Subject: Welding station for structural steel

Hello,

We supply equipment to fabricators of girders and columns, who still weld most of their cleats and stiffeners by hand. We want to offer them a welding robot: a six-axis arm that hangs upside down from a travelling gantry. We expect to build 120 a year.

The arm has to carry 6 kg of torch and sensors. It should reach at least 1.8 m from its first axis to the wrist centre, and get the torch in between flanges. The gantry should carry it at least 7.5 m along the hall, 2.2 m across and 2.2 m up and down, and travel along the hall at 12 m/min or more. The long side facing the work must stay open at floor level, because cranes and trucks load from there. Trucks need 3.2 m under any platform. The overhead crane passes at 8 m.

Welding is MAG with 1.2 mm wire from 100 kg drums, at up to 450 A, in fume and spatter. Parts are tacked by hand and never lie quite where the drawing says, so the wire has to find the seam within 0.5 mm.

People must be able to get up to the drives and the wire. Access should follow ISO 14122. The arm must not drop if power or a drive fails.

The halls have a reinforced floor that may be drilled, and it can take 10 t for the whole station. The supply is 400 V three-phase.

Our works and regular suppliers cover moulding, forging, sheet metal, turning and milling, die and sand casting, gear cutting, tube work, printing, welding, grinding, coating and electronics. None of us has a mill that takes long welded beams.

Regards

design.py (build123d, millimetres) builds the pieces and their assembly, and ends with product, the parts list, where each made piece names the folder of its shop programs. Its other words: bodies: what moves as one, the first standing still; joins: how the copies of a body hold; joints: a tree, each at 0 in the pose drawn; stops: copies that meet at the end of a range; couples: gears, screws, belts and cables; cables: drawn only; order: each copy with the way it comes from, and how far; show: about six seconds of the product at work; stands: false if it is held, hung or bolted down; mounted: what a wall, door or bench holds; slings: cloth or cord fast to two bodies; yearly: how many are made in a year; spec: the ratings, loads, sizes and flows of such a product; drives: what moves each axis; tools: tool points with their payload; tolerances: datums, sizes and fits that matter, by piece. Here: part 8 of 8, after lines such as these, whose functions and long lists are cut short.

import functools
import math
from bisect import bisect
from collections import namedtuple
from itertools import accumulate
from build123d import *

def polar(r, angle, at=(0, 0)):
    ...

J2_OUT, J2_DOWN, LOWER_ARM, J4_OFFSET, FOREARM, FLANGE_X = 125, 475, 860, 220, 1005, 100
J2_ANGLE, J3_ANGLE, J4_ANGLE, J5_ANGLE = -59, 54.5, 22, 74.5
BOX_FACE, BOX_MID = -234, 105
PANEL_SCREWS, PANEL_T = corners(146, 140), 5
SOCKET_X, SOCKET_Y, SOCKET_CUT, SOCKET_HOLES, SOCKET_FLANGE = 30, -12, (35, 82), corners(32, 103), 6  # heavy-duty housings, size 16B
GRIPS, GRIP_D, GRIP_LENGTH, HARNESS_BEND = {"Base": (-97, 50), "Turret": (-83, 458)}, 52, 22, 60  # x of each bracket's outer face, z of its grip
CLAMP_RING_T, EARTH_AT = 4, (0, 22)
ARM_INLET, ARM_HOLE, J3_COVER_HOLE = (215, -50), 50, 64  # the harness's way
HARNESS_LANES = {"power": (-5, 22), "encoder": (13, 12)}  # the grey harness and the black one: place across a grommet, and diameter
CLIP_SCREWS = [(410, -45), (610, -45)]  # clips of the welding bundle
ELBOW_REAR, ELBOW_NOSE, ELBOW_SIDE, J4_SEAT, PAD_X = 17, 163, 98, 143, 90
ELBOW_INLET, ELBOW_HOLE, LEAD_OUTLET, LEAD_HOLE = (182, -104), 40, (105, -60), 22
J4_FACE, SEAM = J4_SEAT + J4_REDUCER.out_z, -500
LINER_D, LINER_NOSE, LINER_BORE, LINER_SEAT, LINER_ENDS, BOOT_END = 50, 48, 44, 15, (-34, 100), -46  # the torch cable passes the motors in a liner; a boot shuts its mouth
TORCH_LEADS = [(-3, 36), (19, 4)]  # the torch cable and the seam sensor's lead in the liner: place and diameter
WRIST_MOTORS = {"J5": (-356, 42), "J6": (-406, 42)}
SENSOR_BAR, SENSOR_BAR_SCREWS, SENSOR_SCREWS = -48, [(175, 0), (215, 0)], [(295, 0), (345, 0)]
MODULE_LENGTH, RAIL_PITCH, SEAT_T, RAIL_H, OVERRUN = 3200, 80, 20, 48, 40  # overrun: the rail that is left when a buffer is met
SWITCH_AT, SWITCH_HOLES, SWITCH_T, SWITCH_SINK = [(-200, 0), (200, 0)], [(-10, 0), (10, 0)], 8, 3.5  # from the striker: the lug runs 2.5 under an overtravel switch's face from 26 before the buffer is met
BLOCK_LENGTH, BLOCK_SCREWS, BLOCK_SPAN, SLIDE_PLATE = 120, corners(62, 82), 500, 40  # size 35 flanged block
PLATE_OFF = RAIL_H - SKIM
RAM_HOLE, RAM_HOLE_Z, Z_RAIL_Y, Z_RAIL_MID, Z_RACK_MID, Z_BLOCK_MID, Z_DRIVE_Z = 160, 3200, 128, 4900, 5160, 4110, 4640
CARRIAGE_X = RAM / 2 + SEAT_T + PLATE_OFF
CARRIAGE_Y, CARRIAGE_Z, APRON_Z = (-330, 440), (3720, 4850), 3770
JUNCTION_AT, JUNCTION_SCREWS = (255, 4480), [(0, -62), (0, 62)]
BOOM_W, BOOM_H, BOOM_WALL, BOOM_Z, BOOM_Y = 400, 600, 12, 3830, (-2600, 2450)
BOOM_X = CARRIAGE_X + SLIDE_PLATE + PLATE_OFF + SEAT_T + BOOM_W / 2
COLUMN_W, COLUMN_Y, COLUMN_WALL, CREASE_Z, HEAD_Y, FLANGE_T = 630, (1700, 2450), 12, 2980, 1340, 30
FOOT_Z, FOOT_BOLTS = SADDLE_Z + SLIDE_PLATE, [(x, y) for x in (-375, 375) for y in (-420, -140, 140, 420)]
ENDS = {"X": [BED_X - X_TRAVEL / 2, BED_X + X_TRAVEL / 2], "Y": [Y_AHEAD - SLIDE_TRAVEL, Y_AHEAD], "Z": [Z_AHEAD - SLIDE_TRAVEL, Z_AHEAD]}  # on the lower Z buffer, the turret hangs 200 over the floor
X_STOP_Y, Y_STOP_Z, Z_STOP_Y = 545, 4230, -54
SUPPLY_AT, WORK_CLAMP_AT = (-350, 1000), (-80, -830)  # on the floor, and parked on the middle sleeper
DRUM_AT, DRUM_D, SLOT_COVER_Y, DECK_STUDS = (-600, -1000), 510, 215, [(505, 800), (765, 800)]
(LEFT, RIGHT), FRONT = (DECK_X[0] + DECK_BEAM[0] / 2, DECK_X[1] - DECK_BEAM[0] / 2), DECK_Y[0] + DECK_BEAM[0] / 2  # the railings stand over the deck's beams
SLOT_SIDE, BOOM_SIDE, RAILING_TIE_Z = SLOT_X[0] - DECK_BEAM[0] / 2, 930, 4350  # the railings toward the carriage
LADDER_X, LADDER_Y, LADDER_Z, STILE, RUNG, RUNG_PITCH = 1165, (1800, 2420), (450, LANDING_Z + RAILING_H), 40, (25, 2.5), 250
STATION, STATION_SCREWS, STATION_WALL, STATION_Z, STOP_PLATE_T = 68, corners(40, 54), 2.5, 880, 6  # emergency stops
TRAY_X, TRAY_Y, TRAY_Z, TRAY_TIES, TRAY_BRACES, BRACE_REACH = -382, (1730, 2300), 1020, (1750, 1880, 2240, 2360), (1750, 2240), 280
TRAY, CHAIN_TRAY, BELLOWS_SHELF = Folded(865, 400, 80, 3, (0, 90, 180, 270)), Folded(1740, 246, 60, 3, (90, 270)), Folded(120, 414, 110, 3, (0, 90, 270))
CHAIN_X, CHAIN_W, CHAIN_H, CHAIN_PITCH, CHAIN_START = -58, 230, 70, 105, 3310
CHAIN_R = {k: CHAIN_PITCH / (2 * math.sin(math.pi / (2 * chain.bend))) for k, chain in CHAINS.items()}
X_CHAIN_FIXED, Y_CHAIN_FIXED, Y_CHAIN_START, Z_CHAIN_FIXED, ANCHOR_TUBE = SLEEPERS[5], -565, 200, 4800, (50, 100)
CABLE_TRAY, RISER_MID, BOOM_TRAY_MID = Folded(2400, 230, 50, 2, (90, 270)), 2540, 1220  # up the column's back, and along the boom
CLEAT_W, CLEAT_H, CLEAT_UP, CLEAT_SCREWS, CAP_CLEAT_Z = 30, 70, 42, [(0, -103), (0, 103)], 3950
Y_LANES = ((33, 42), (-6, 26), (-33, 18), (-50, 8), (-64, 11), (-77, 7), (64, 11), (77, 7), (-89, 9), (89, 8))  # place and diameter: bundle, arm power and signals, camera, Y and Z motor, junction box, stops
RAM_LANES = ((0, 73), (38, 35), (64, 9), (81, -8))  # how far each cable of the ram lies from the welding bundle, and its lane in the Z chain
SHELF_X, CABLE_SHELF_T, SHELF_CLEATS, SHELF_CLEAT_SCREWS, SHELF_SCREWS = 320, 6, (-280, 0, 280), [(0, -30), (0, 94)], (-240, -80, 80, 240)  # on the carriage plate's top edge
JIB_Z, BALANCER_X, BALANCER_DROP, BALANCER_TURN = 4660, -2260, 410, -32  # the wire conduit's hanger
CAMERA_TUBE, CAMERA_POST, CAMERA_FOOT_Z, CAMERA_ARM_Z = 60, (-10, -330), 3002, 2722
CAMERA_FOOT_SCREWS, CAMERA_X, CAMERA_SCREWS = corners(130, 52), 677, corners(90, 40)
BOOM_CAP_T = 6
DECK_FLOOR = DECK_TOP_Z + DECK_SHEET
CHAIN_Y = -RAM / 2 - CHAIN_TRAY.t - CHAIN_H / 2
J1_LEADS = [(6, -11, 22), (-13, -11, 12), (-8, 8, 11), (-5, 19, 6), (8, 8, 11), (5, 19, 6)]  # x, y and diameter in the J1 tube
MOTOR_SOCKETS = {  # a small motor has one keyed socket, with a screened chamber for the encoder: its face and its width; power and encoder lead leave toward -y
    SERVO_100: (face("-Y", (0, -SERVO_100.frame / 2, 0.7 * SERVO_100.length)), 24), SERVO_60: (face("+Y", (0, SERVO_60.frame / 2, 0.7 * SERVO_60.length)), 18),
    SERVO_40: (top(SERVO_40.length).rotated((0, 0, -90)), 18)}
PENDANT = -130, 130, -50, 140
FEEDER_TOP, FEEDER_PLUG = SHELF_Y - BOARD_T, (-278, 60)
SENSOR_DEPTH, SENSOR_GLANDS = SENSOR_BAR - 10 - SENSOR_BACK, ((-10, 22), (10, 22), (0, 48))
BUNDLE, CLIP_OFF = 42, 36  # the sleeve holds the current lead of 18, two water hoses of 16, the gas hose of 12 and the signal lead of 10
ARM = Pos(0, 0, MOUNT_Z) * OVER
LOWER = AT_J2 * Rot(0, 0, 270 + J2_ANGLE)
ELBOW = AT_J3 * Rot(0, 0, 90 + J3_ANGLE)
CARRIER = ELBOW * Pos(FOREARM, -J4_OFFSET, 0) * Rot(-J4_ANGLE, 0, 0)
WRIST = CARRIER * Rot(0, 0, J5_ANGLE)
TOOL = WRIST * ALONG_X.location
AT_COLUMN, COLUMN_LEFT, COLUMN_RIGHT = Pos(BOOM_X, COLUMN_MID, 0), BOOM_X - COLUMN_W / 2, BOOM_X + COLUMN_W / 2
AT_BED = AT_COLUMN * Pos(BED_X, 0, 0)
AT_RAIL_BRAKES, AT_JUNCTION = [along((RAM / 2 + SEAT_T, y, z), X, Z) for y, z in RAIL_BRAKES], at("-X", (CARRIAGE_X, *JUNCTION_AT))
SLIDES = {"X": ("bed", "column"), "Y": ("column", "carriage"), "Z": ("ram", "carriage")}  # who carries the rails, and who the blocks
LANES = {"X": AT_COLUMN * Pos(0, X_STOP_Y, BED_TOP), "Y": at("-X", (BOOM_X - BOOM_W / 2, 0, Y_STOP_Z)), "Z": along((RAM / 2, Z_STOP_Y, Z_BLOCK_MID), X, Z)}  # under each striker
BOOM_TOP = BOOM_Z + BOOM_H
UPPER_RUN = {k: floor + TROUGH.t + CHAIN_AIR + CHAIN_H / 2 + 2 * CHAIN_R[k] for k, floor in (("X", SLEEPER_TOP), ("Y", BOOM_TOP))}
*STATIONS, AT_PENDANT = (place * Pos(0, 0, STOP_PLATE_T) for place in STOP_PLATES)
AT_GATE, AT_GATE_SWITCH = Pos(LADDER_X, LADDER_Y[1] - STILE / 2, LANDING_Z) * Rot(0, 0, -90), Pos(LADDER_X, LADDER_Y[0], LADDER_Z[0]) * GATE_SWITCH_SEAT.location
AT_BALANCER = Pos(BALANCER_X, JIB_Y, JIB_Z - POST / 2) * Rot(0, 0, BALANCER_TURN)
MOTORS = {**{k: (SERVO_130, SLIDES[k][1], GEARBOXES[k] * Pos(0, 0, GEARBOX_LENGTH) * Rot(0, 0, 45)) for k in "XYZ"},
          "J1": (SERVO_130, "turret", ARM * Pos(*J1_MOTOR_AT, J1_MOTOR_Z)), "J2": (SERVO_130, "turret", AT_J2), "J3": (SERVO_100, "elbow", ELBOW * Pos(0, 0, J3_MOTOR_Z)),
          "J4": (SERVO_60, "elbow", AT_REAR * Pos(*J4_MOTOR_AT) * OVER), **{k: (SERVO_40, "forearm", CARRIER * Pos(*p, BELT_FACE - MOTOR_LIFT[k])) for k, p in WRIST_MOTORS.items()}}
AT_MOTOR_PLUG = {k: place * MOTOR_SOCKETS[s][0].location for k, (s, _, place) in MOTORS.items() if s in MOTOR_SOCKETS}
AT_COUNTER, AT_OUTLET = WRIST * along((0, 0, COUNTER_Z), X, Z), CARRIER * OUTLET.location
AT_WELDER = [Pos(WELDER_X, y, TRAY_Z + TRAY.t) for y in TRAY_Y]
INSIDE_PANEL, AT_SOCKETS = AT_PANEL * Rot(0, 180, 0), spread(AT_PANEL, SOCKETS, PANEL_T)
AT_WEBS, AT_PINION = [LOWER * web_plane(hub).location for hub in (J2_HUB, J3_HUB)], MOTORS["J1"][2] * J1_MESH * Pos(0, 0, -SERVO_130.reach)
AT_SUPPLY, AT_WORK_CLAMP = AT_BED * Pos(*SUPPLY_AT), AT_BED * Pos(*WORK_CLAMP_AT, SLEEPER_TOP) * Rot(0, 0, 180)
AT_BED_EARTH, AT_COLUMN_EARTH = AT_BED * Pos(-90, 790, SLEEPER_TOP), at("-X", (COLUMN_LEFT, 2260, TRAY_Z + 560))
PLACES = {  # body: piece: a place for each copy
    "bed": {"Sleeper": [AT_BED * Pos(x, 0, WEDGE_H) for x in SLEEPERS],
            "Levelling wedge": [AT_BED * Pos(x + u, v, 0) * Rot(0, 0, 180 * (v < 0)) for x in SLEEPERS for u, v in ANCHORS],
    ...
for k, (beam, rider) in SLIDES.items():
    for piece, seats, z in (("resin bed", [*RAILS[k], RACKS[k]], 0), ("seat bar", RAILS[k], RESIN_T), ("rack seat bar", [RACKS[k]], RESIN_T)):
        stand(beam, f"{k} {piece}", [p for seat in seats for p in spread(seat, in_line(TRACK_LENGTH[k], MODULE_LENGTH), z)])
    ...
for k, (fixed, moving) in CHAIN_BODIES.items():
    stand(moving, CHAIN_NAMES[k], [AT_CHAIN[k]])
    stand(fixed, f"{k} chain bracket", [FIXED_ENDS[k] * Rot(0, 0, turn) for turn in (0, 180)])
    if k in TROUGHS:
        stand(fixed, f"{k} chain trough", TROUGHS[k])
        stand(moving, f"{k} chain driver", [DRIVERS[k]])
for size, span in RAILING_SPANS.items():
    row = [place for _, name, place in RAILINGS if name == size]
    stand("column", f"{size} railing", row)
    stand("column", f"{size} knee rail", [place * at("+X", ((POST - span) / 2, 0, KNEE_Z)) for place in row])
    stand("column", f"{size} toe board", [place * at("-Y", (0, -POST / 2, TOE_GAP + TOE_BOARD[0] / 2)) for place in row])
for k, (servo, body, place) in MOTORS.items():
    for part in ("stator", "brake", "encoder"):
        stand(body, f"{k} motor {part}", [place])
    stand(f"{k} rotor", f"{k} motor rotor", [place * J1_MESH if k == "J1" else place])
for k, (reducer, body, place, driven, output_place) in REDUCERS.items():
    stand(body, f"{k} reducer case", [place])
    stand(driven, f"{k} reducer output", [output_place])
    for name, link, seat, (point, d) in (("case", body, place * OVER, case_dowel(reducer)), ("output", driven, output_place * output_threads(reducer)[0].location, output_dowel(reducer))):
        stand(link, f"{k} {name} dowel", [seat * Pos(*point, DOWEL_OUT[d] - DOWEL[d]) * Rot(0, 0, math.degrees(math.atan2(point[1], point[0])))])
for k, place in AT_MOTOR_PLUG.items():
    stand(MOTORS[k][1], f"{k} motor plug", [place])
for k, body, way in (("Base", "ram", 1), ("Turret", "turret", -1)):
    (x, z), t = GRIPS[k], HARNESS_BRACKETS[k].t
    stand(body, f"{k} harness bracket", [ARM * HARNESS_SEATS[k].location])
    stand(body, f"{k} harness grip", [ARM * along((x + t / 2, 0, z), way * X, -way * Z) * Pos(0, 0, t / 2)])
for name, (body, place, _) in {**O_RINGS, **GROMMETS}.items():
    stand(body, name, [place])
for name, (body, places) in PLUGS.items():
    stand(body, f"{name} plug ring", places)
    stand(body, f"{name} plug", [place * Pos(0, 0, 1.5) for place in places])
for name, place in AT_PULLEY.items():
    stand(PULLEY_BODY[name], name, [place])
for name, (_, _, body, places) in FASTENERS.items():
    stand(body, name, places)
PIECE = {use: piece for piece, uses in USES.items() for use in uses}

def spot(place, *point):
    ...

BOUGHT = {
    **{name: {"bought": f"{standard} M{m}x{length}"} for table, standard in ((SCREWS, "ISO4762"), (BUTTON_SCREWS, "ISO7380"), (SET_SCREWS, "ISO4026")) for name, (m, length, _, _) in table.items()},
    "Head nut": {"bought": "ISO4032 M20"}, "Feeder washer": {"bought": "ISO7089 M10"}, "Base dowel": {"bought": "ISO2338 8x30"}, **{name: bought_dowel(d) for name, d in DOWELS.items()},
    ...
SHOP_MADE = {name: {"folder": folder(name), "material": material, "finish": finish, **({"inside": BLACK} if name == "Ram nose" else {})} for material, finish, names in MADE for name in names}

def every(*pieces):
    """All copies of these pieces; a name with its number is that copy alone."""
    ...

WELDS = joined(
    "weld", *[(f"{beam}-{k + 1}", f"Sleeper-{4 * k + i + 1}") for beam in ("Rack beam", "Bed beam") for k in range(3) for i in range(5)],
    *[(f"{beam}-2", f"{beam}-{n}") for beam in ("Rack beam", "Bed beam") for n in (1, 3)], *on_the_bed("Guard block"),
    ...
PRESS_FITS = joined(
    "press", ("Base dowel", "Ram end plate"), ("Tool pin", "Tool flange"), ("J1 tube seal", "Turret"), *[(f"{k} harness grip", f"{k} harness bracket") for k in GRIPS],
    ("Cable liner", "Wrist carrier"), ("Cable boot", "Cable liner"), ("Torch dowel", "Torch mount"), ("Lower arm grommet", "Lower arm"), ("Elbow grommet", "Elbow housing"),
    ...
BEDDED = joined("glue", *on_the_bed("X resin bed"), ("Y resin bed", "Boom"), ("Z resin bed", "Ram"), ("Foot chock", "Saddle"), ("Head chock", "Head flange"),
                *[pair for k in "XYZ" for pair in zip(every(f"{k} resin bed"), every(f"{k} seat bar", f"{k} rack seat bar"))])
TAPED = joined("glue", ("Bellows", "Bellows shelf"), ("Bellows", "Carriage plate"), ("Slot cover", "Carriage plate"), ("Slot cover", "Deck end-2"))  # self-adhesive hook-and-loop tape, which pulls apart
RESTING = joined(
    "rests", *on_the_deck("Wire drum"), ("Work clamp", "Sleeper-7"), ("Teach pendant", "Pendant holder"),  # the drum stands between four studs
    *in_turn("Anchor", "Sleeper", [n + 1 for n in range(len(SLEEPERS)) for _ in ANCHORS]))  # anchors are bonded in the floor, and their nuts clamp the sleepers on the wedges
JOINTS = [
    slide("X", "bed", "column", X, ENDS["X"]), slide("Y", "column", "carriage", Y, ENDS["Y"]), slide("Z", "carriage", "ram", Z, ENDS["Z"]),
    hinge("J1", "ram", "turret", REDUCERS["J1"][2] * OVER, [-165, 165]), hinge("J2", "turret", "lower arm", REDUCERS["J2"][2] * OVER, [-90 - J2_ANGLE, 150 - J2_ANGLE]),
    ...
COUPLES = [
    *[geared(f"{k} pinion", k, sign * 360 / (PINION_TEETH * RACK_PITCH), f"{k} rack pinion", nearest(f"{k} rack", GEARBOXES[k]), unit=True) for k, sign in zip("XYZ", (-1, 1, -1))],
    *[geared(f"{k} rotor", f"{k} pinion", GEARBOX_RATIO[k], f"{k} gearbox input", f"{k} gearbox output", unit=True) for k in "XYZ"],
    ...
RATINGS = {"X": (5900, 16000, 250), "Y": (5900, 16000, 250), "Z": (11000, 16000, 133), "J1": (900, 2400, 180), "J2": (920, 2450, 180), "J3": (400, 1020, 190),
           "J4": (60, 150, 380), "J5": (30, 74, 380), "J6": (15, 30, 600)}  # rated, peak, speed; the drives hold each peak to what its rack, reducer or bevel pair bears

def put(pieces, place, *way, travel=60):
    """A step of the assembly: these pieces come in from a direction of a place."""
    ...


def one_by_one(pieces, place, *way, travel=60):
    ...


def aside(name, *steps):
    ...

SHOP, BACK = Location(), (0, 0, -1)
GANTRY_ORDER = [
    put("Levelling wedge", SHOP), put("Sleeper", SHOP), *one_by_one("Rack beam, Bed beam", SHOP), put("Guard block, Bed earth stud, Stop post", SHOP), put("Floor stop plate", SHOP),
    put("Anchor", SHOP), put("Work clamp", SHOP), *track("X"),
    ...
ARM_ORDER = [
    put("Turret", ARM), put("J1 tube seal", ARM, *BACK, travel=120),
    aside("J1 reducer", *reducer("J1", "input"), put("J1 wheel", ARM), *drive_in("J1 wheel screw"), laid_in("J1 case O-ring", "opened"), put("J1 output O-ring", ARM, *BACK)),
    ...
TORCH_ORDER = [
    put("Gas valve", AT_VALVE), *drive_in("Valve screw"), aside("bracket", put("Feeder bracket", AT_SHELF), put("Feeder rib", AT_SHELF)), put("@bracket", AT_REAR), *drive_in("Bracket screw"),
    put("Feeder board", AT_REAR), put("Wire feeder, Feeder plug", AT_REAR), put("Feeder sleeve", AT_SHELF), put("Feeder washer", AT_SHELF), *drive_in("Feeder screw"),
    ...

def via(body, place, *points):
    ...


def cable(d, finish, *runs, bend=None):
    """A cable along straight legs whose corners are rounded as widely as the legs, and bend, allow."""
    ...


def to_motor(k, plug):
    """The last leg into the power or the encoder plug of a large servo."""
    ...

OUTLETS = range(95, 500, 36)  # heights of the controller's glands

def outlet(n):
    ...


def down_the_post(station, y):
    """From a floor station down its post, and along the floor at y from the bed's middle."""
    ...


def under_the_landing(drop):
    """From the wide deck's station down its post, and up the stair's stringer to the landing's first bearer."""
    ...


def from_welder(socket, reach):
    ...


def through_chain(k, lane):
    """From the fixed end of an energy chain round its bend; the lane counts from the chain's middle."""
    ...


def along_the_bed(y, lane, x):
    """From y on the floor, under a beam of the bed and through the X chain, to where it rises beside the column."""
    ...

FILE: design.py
IN_TRAY, RISER_ORDER = CABLE_TRAY.t + CLEAT_UP, sorted(range(len(Y_LANES)), key=lambda n: -Y_LANES[n][0])


def in_the_trays(n, source=None):
    """Lane n: through the cleats up the column's back, in a bow round the boom's end, and along the boom."""
    x, y, cap, z = BOOM_X + Y_LANES[n][0], COLUMN_Y[1] + IN_TRAY, BOOM_Y[1] + BOOM_CAP_T + CLEAT_UP, BOOM_TOP + IN_TRAY
    gland = 2 + RISER_ORDER.index(n)
    low = TRAY_Z + TRAY.t + OUTLETS[gland]
    return (source or outlet(gland)) + via(
        "column", SHOP, (190, 2700, low), (x, 2700, low), (x, 2700, 1630), (x, y, 1890), (x, y, 1970), (x, y, 3660), (x, y, 3680),
        *((x, cap, CAP_CLEAT_Z + up) for up in (-60, -20, 90)), (x, 2700, z), (x, BOOM_Y[1], z), (x, 100, z), (x, 80, z))


def over_the_boom(n, source=None):
    """Lane n, and on through the Y chain."""
    lane = Y_LANES[n][0]
    return in_the_trays(n, source) + through_chain("Y", -lane)


def off_the_boom(n, *points):
    """Lane n, and on from the Y chain's end to something on the carriage."""
    return over_the_boom(n) + via("carriage", SHOP, *((BOOM_X + Y_LANES[n][0], Y_CHAIN_START + y, UPPER_RUN["Y"]) for y in (20, 70)), *points)


def down_the_ram(n, y, z):
    """Lane n: back through the cleats on the carriage's shelf, through the Z chain, and through the ram to y, z in its side hole."""
    (off, lane), high, loop = RAM_LANES[n], CARRIAGE_Z[1] + CABLE_SHELF_T + CLEAT_UP, CHAIN_Y - 2 * CHAIN_R["Z"]
    edge, turn, low, x = SHELF_X + off, Y_CHAIN_START + 265 - off, Z_CHAIN_FIXED - 200 - off, CHAIN_X + lane
    return (via("carriage", SHOP, (BOOM_X + Y_LANES[n][0], turn, UPPER_RUN["Y"]), (edge, turn, high), (edge, CARRIAGE_Y[0], high), (edge, loop, high), (edge, loop, low), (x, loop, low)) +
            through_chain("Z", -lane) + via("ram", SHOP, (x, CHAIN_Y, CHAIN_START), (x, CHAIN_Y, RAM_HOLE_Z + 35), (x + 20, y, z)))

def from_switch(k, n, *points):
    """The lead of an overtravel switch: along the slide's plate, by points that count from the striker."""
    (x, y), height = SWITCH_AT[n], SEAT_T + PLATE_OFF - SWITCH_T / 2
    return via(SLIDES[k][1], LANES[k], (x, y - 10, height), (x, points[0][1], height), *((u, v, height) for u, v in points))


SMALL_LEADS, ENCODER_LEAD = {"J3": 10, "J4": 8, "J5": 7, "J6": 7}, 5  # phases, earth and brake; the encoder has a screened lead of its own


def to_small_motor(k, plug, reach):
    """The last leg into the power or the encoder gland of a small servo's plug."""
    s, body, _ = MOTORS[k]
    width, x = MOTOR_SOCKETS[s][1], -(ENCODER_LEAD + 1) / 2 if plug == "power" else (SMALL_LEADS[k] + 1) / 2
    return via(body, AT_MOTOR_PLUG[k], (x, -width / 2 - reach, 0.35 * width), (x, -width / 2, 0.35 * width))


def through_j1(lead, y0, z0):
    """From y0, z0 on a socket's back through the grip in the base, loose along the axis of J1, and through the grip on the turret."""
    (x, y, _), ((base, low), (turret, high)), half = J1_LEADS[lead], GRIPS.values(), GRIP_LENGTH / 2
    back = BOX_FACE + 22 - PANEL_T
    return (via("ram", ARM, (back, y0, z0), (back + 36, y0, z0), (base - half - 34, y, low - x), (base - half + 3, y, low - x), (-HARNESS_BEND, y, low - x), (x, y, low - x)) +
            via("turret", ARM, (x, y, high + x), (-HARNESS_BEND, y, high + x), (turret - half, y, high + x)))


def off_the_turret(lead, x):
    """The corner at which a lead turns off behind the turret's grip."""
    return via("turret", ARM, (x, J1_LEADS[lead][1], GRIPS["Turret"][1] + J1_LEADS[lead][0]))


HARNESS_END = -22
SHOULDER_LOOPS = {  # where each harness turns off the turret, and its loop's corners; 900 lie free beside the J1 motor, enough to wrap round the shoulder when J2 is fully forward
    "power": (-185, (-110, 280, 460), (-165, 365, 630)), "encoder": (-160, (-85, 310, 465), (-170, 390, 655))}


def to_the_elbow(lead, plug):
    """The loop over J2, the lower arm's hollow, and the loop on the axis of J3."""
    (x, y), (lane, _), (turn, *loop) = ARM_INLET, HARNESS_LANES[plug], SHOULDER_LOOPS[plug]
    return (off_the_turret(lead, turn) + via("turret", ARM, *loop) +
            via("lower arm", LOWER, (x, y + lane, -60), (x, y + lane, -214), (470, lane - 47, -188), (700, lane - 25, -176), (LOWER_ARM - 2, lane, -178), (LOWER_ARM - 2, lane, -312)) +
            via("elbow", ELBOW, (ELBOW_INLET[0], ELBOW_INLET[1] - lane, -312), (ELBOW_INLET[0], ELBOW_INLET[1] - lane, HARNESS_END)))


def break_out(plug, x, y, z):
    """A lead leaves the end of the grey harness (power) or the black one (encoders) at x, y from its middle, and turns at z."""
    x, y = ELBOW_INLET[0] + x, ELBOW_INLET[1] - HARNESS_LANES[plug][0] + y
    return via("elbow", ELBOW, (x, y, HARNESS_END), (x, y, z))


def to_wrist_motor(k, plug, u, v, angle):
    """u, v: the lead's place in the grommet; angle: its lane in the cable sleeve."""
    y, z, lane = LEAD_OUTLET[0] - J4_OFFSET + u, v - LEAD_OUTLET[1], polar(24.5, angle)
    return (break_out(plug, 0.6 * v, -2 * (plug == "power"), 14 + v) + via("elbow", ELBOW, (130, y + 3, 14 + v), (80, y, z), (-24 - u, y, z), (-24 - u, lane[0] - J4_OFFSET, lane[1]), (100, lane[0] - J4_OFFSET, lane[1])) +
            via("forearm", CARRIER, (-780, *polar(24.5, angle + J4_ANGLE)), (-600, *polar(43, angle))) + to_small_motor(k, plug, WRIST_MOTORS[k][0] - SEAM - 30))


def through_liner(n):
    return via("forearm", AT_OUTLET, *((TORCH_LEADS[n][0], 0, z) for z in (LINER_ENDS[1] + 40, BOOT_END - 2, BOOT_END - 30)))


# Electrics. The controller's main switch and any stop button cut the drives and the arc, and drop the brakes; each rail has a breaker in it.
#   safety, 24 V in two channels: the two floor stations, the teach pendant and the terminals of fence and light barrier by the supply box and a lead in the X chain; the two deck stations and the gate switch by a lead in the trays
#     once the gate has been opened or the light barrier crossed, the drives stay off until the pendant resets them
#   400 V three-phase, 58 A: from the supply box, fused at 63 A, by the mains cable to the controller, and on from there to the welding power source
#   200 V drives: X, Y, Z, J1, J2 18 A (50 A peak) in 2.5 mm2; J3 8 A (24) in 1.5 mm2; J4 2.6 A (8) in 0.75 mm2; J5, J6 1.3 A (4) in 0.5 mm2; each power lead also carries its 24 V brake, 1 A at most
#     X, Y, Z: an orange lead each, direct; J1 to J6: the arm's screened power cable to the base, then an orange lead each to J1 and J2 and the grey harness to the plugs of J3 to J6
#     in the base, J1 and J2 take the power socket's 40 A poles; J3 to J6 and the brakes its 10 A poles; the signal socket carries the encoders alone
#   5 V encoders, 0.2 A each: X, Y, Z: a black lead each; J1 to J6: the arm's signal cable to the base, then a lead each to J1 and J2 and the black harness to J3 to J6
#     each has a screened pair, and a supply pair of 1 mm2 to the base and 0.34 mm2 in the arm: 4.8 V reach the wrist
#   3.6 V battery in the base, 0.6 mA: through the backup board to the six encoders of the arm; the controller's own battery keeps those of X, Y and Z, by their leads
#   24 V, 10 A: the nine motor brakes alone, each switched by its drive
#   24 V, 12 A: the camera by its own lead; wire feeder, gas valve, shock sensor and seam sensor through the welding bundle; a control lead to the power source
#     the overtravel switches stop the drives and find each slide's zero again: X by a lead each; Y and Z by the junction box on the carriage, as the two rail brakes, 1.5 A each
#   earth: bed, column and lower arm by a wire each; base and ram by the sockets; carriage, turret, elbow and forearm by their motors' leads; none through a bearing alone
#   welding current, 500 A: power source, bundle, feeder, torch cable, arc, work, work clamp and work lead; sleeves and boards keep it off the arm
# Gas, 20 l/min: the supply box's tap, bundle, valve, feeder, torch cable, nozzle. Water: cooler, blue hoses, feeder, torch cable, and back by the red ones.
RUBBER, ORANGE, RED, WATER = "black rubber", "#e8642c plastic", "#d8203c plastic", "#3f86c0 plastic"
HOSE, EARTH = "#4a4d52 plastic", "#9cb82c plastic"
MOTOR_LEADS, CHAIN_BEND = ((11, ORANGE, "power"), (7, RUBBER, "encoder")), max(CHAIN_R.values())
IN_CLIPS = (CLIP_SCREWS[0][1] - CLIP_OFF, -237 - BUNDLE / 2 - 4.1)
GATHER = (590, -70, 215)  # where current, water, gas and signals go into the welding bundle
SPLIT = (-200, -386, -101)  # where the feeder's and the valve's leads leave the welding bundle
CABLES = [
    cable(22, RUBBER, via("bed", AT_SUPPLY, (200, 0, 30)), along_the_bed(1000, 45, -420), via("column", AT_WELDER[1], (560, -60, 480), (465, -60, 480)), bend=CHAIN_BEND),
    cable(12, RUBBER, via("bed", AT_SUPPLY, (200, 20, 30)), along_the_bed(1020, 20, -420), via("column", AT_WELDER[1], (560, -90, 480), (465, -90, 480)), bend=CHAIN_BEND),  # stops, fence, light barrier, truck signal and pendant
    *[cable(8, RUBBER, down_the_post(station, y), via("bed", AT_BED, (x, y, 4), (x, 760, 4), (x, 800, 30), (x, SUPPLY_AT[1] - 150, 30))) for station, x, y in zip(STATIONS[2:], (-300, -320), (-870, -890))],
    cable(8, RUBBER, via("bed", AT_PENDANT, (PENDANT[0], 60, 40), (-200, 60, 40)), via("bed", AT_SUPPLY, (140, -100, 400), (140, -100, 180)), bend=70),
    cable(Y_LANES[9][1], RUBBER, in_the_trays(9), via("column", SHOP, (BOOM_X + Y_LANES[9][0], -30, BOOM_TOP + IN_TRAY), (700, -131, BOOM_TOP + 5), (850, -131, BOOM_TOP + 5)), via("column", STATIONS[1], (0, 80, 25), (0, STATION / 2, 25)), bend=CHAIN_BEND),
    cable(8, RUBBER, via("column", STATIONS[1], (-STATION / 2, 24, 25), (-90, 24, 25)), under_the_landing(0), via("column", SHOP, (760, 1210, 4540), (340, 1210, 4540), (200, 1210, 4490),
          (LEFT - 25, 1210, 4490), (LEFT - 25, 1090, 4490), (LEFT - 25, 430, 3830), (LEFT - 25, (STATIONS[0] * Pos(0, 0, 5)).position.Y, 3830)),
          via("column", STATIONS[0], (-STATION / 2, 25, 25))),
    cable(6, RUBBER, via("column", STATIONS[1], (-STATION / 2, 24, 40), (-90, 24, 40)), under_the_landing(10), via("column", SHOP, (BOOM_SIDE - 25, 1750, 4480), (LADDER_X - 10, 1750, 4480), (LADDER_X - 10, 1750, 4620)),
          via("column", AT_GATE_SWITCH, (-120, -40, 4), (0, -40, 10), (0, -12.5, 10))),
    cable(12, HOSE, via("bed", AT_SUPPLY, (200, 40, 30)), along_the_bed(1040, 0, -440), via("column", AT_COLUMN, (-440, 0, TRAY_Z + 170)), via("column", AT_WELDER[0], GATHER), bend=CHAIN_BEND),
    cable(18, RUBBER, via("bed", AT_WORK_CLAMP, (0, 30, 12), (0, 260, 12)), along_the_bed(-1090, -45, -440),
          via("column", AT_COLUMN, (-440, -45, TRAY_Z + 300)), from_welder("work", 130)[::-1], bend=CHAIN_BEND),
    cable(18, RUBBER, via("column", AT_WELDER[1], (465, -120, 330), (600, -120, 330)), from_welder("mains", 220)[::-1]),
    cable(8, RUBBER, via("column", AT_WELDER[1], (465, -120, 440), (540, -120, 440)), from_welder("control", 160)[::-1]),
    cable(10, RUBBER, via("column", AT_WELDER[1], (465, -120, 160), (560, -120, 160)), via("column", AT_WELDER[0], (560, 80, 180), GATHER)),
    *[cable(d, finish, from_welder(socket, reach), via("column", AT_WELDER[0], *by, GATHER), bend=120)
      for d, finish, socket, reach, by in ((18, HOSE, "torch", 45, [(470, -80, 250)]), (16, RED, "hot", 110, []), (16, WATER, "cold", 120, []))],
    cable(7, EARTH, via("bed", AT_SUPPLY, (200, -100, 90), (260, -100, 90)), via("bed", AT_BED_EARTH, (0, 0, 45), (0, 0, 20))),
    cable(7, EARTH, via("column", AT_WELDER[1], (465, -150, 500), (540, -150, 500)), via("column", AT_COLUMN_EARTH, (0, 0, 60), (0, 0, 20))),
    cable(3, EARTH, via("lower arm", AT_WEBS[1], (*EARTH_AT, 5), (*EARTH_AT, 22)), via("lower arm", LOWER, (790, -30, -174), (750, -32, -177))),
    *[cable(d, finish, outlet(n), via("column", SHOP, (190 + 15 * n, 2640 - 30 * n, TRAY_Z + OUTLETS[n]), *((x, y - 30 * n, 860 + 60 * n) for x, y in ((190, 2600), (895, 2600), (895, 1500)))), to_motor("X", plug))
      for n, (d, finish, plug) in enumerate(MOTOR_LEADS)],
    *[cable(d, finish, off_the_boom(4 + n, (470 - 16 * n, 490 + 20 * n, 4700), (150, 490 + 20 * n, 4650), (-160 - 65 * n, 215 + 20 * n, 4350)), to_motor("Y", plug), bend=CHAIN_BEND) for n, (d, finish, plug) in enumerate(MOTOR_LEADS)],
    *[cable(d, finish, off_the_boom(6 + n, (760 + 30 * n, 300, 4760), (760 + 30 * n, -120 + 48 * n, 4630 + 27 * n)), to_motor("Z", plug), bend=CHAIN_BEND) for n, (d, finish, plug) in enumerate(MOTOR_LEADS)],
    cable(Y_LANES[8][1], RUBBER, off_the_boom(8, (430, 570, 4600), (213, 570, JUNCTION_AT[1])), via("carriage", AT_JUNCTION, (50, 0, 30)), bend=CHAIN_BEND),
    *[cable(4, RUBBER, from_switch("X", n, (-670, -55 - 6 * n)), via("column", AT_COLUMN, (-670, 490 - 6 * n, FOOT_Z + 20), (-460, 490 - 6 * n, FOOT_Z + 20), (-460, 490 - 6 * n, TRAY_Z + 103)),
            via("column", AT_WELDER[1], (518, 20 * n, 100), (465, 20 * n, 100))) for n in (0, 1)],
    *[cable(4, RUBBER, from_switch("Y", n, (135 + 6 * n, -47), (135 + 6 * n, -215 + 6 * n)), via("carriage", AT_JUNCTION, (0, 6 * n - 3, -SLIDE_PLATE - 18), (0, 6 * n - 3, 0))) for n in (0, 1)],
    *[cable(4, RUBBER, from_switch("Z", n, (352 + 6 * n, -56 + 6 * n), (352 + 6 * n, Z_STOP_Y - JUNCTION_AT[0] + 50))) for n in (0, 1)],
    *[cable(5, RUBBER, via("carriage", Pos(CARRIAGE_X - 6, 0, Z_BLOCK_MID), (0, side * (Z_RAIL_Y - 50), 65), (0, 48 + 4 * side, 65), (0, 48 + 4 * side, 336 - 4 * side), (0, JUNCTION_AT[0] - 50, 336 - 4 * side))) for side in (-1, 1)],
    cable(Y_LANES[1][1], RUBBER, over_the_boom(1), down_the_ram(1, 24, 3000), via("ram", SHOP, (-300, 24, 3000), (-640, SOCKET_X, 2783)), via("ram", AT_SOCKETS[0], (0, 0, 100)), bend=CHAIN_BEND),
    cable(Y_LANES[2][1], RUBBER, over_the_boom(2), down_the_ram(2, -10, 3010), via("ram", SHOP, (-300, -10, 3010), (-570, -10, 2810), (-470, -SOCKET_X, 2660), (-400, -SOCKET_X, 2783)), via("ram", AT_SOCKETS[1], (0, 0, 100)), bend=CHAIN_BEND),
    cable(Y_LANES[3][1], RUBBER, over_the_boom(3), down_the_ram(3, -30, 3040), via("ram", SHOP, (-230, -30, 3040), (-230, -260, 3060), (-75, -270, 3060), (-75, -270, 2760), (560, -292, 2760), (730, -292, 2795), (750, -440, 2860), (765, -250, 2870), (CAMERA_X + 84, -200, CAMERA_ARM_Z + 59)), bend=CHAIN_BEND),
    cable(BUNDLE, "black fabric", over_the_boom(0, via("column", AT_WELDER[0], GATHER, (GATHER[0], 300, 230))), down_the_ram(0, 12, 3050),
          via("ram", SHOP, (-300, 20, 3050), (-590, 70, 2820)), via("turret", SHOP, (-760, 500, 2350)), via("lower arm", LOWER, (260, IN_CLIPS[0], -530), *((x, *IN_CLIPS) for x in (260, 400, 620, 780))),
          via("elbow", ELBOW, (150, -110, -420), (-110, -290, -150), (-420, -620, 20), (-640, -480, 10), (-560, -150, 10), (-335, -150, 10)), bend=CHAIN_BEND),
    cable(HARNESS_LANES["power"][1], "grey fabric", through_j1(0, -24, 106), to_the_elbow(0, "power"), bend=68),
    cable(HARNESS_LANES["encoder"][1], RUBBER, through_j1(1, 20, 150), to_the_elbow(1, "encoder"), bend=68),
    cable(11, ORANGE, through_j1(2, -19, 136), off_the_turret(2, -132), via("turret", ARM, (-114, 115, 402), (-88, 213, 361)), to_motor("J1", "power"), bend=70),
    cable(6, RUBBER, through_j1(3, 36, 118), off_the_turret(3, -116), via("turret", ARM, (-92, 197, 457)), to_motor("J1", "encoder"), bend=70),
    cable(11, ORANGE, through_j1(4, -19, 123), off_the_turret(4, -132), via("turret", ARM, (-104, 196, 470), (-30, 225, 345)), to_motor("J2", "power"), bend=70),
    cable(6, "grey plastic", through_j1(5, 36, 104), off_the_turret(5, -120), via("turret", ARM, (-88, 190, 405), (20, 260, 410)), to_motor("J2", "encoder"), bend=70),
    *[cable(2, finish, via("ram", INSIDE_PANEL, (x, 46, 30), (x, 46, 39), (x, 10, 39), (x, 10, 66), (x, 30, 66), (x, 30, 52))) for x, finish in ((-1.25, RED), (1.25, RUBBER))],
    cable(4, RUBBER, via("ram", INSIDE_PANEL, (13, 48, 52), (13, 48, 66), (-42, 48, 66), (-42, 6, 66), (-42, 6, 22 - PANEL_T))),  # the backup board to the signal socket
    *[cable(d, RUBBER, break_out(plug, 0, y, 16 - u), via("elbow", ELBOW, (135, -88 + u, 16 - u), (95, -88 + u, 57), (56 + u / 2, -88 + u, 57), (34 + u / 2, -66 + u, 57 + u / 2)), to_small_motor("J3", plug, 70 - u))
      for d, plug, y, u in ((SMALL_LEADS["J3"], "power", 6, 0), (ENCODER_LEAD, "encoder", 3, 9))],
    *[cable(d, RUBBER, break_out(plug, -3, y, z), via("elbow", ELBOW, (148, -118, z)), to_small_motor("J4", plug, 16)) for d, plug, y, z in ((SMALL_LEADS["J4"], "power", -6, 4), (ENCODER_LEAD, "encoder", -3, -4))],
    *[cable(SMALL_LEADS[k] if plug == "power" else ENCODER_LEAD, RUBBER, to_wrist_motor(k, plug, *lane))
      for k, plug, *lane in (("J5", "power", 3, 3.6, 70), ("J6", "power", 3, -3.6, 50), ("J5", "encoder", -3.5, 3.6, 30), ("J6", "encoder", -3.5, -3.6, 10))],
    cable(36, "#33363b rubber", via("elbow", ELBOW, (-32, -J4_OFFSET, 0), (100, -J4_OFFSET, 0)), via("forearm", CARRIER, (-780, 0, 0)), through_liner(0), via("forearm", CARRIER, (-170, -48, 14)),
          via("wrist", WRIST, (-72, -2, 0)), via("tool", TOOL, (0, 0, 151)), bend=200),
    cable(4, "#7fcf9f plastic", via("elbow", ELBOW, (-52, -270, -20), (-22, -270, -20), (-22, -242, -9), (100, -242, -9)),
          via("forearm", CARRIER, (-780, -17, -17), (-700, -27, 6), (-630, -12, 24), (-560, 8, 16)), through_liner(1), via("forearm", CARRIER, (-170, -24, 16)), via("wrist", WRIST, (-48, 22, 0)),
          via("tool", TOOL, (22, 0, 96), (0, -23, 116), (-16, -40, 140), (-80, -30, 190), (SENSOR_BAR - 32, -10, 225), (SENSOR_BAR - 32, -10, 262)), bend=150),
    *[cable(3, "#7fcf9f plastic", via("tool", TOOL, (-40, -37, 159), (SENSOR_BAR - 14 - z, y - 24, 195), *((SENSOR_BAR - 10 - z, y, reach) for reach in (230, 262))), bend=60) for y, z in SENSOR_GLANDS[1:]],
    cable(12, RUBBER, via("elbow", ELBOW, SPLIT, (-80, -375, 60), (-6, -345, 60), (-6, *FEEDER_PLUG), (-51, *FEEDER_PLUG))),
    cable(5, "#e3c93a plastic", via("elbow", ELBOW, SPLIT, (10, -318, 112), (167, -212, 135), (310, -90, 140), (212, 70, 110), (90, 90, 85), (114, -10, 95), (114, -10, 46)), bend=120),
    *[cable(6, HOSE, via("elbow", ELBOW, SPLIT, (10, -310 + u, 112), (167, -204 + u, 135), (300 - u, -85, 135), (230, -16 + 2 * u, 18), (PAD_X + 72, -16 + 2 * u, 18)), bend=100) for u in (0, 6)],  # gas to the valve, and back to the feeder
    *[run for y, colour in ((-138, WATER), (-162, RED)) for run in (
        cable(10, colour, via("elbow", ELBOW, (-340, y, 82), (-470, y, 82), (-583, -250, 10)), bend=120),
        cable(10, colour, via("elbow", ELBOW, (-180, y, 82), (28 + y / 4, y, 82), (28 + y / 4, -250, 82), (10 + y / 6, -350, 40), SPLIT), bend=90),
        cable(10, colour, via("elbow", ELBOW, (y - 10, -180, 75), (y - 10, -180, 110), (y - 40, -240, 110), (y - 40, -240, 75))))],
    cable(12, RED, via("elbow", ELBOW, (-385, -J4_OFFSET, 0), (-450, -J4_OFFSET, 0)), via("elbow", SHOP, (-1450, 0, 1720), (-3600, 300, 2000)),
          via("column", AT_BALANCER, *((x, 0, -BALANCER_DROP) for x in (-1100, -20, 20, 320)), (320, 0, 970)), via("column", SHOP, (*DRUM_AT, 5200), (*DRUM_AT, DECK_FLOOR + 1030)), bend=600),
]
CLEAR_POSE = {"J1": 45, "J2": 20, "J3": -45, "J4": 22, "J5": -90}  # the torch points down, clear of the camera

product = {
    "name": "Inverted six-axis arc welding arm on a travelling cantilever gantry",
    "yearly": 120,
    "pieces": {PIECE.get(name, name): entry for name, entry in (SHOP_MADE | BOUGHT).items()},
    "bodies": {body: every(*pieces) for body, pieces in PLACES.items()},
    "joins": WELDS + PRESS_FITS + BEDDED + TAPED + RESTING,
    "joints": JOINTS,
    "stops": [{"joint": k, "at": end, "between": [f"{k} striker-1", f"{k} buffer-{n}"]} for k, buffers in (("X", (1, 2)), ("Y", (1, 2)), ("Z", (2, 1))) for end, n in zip(ENDS[k], buffers)],
    "couples": COUPLES,
    "drives": [{"joint": k, "by": every(f"{k} motor stator", f"{k} motor rotor"), "rated": rated, "peak": peak, "speed": speed, "brake": True, **({"with": "J5"} if k == "J6" else {})}
               for k, (rated, peak, speed) in RATINGS.items()],
    "tools": [{"on": "Tool flange-1", "at": spot(TOOL, 0, 0, FLANGE_X), "payload_kg": 6}],  # torch and sensors are part of the payload
    "slings": [["Bellows-1", "ram", "carriage"], ["Slot cover-1", "column", "carriage"]],  # they fold and unfold over the whole stroke and are never taut
    "cables": CABLES,
    "order": [*GANTRY_ORDER, aside("arm", *ARM_ORDER), put("@arm", SHOP, *BACK), *one_by_one("Base screw", SHOP, *BACK), *TORCH_ORDER],
    "show": [{"move": CLEAR_POSE, "seconds": 1},
             {"move": {"X": -600, "Y": -200, "Z": -300, "J1": 90, "J2": 34, "J3": -37, "J5": -98}, "seconds": 1},
             {"move": {"X": 600}, "seconds": 1.6, "steady": True},
             {"move": {"J1": 80, "J2": 35, "J3": -38, "J4": 17, "J5": -99, "J6": -7}, "seconds": 0.3, "steady": True},
             {"move": {"J1": 60, "J2": 51, "J3": -42, "J4": -6, "J5": -140, "J6": -21}, "seconds": 0.5, "steady": True},
             {"move": {"J1": 62, "J2": 86, "J3": -77, "J5": -164, "J6": -17}, "seconds": 0.5, "steady": True},
             {"move": {"Y": -1500}, "seconds": 1.6, "steady": True},
             {"move": {**CLEAR_POSE, "Z": 0, "J6": 180}, "seconds": 0.9},
             {"move": {k: 0 for k in RATINGS}, "seconds": 1.4}],
    "tolerances": {"together": [["Drive yoke", "Saddle"], ["Drive yoke", "Carriage plate"]]},  # both dowels of a yoke share the drive's thrust, so both are round; each yoke stays with its plate
    "spec": {"grams": 7600000, "volts": 400},
    "stands": False,
    "mounted": every("Levelling wedge", "Supply box"),  # the boom would tip the bed over: each rear anchor takes up to 23 kN
}
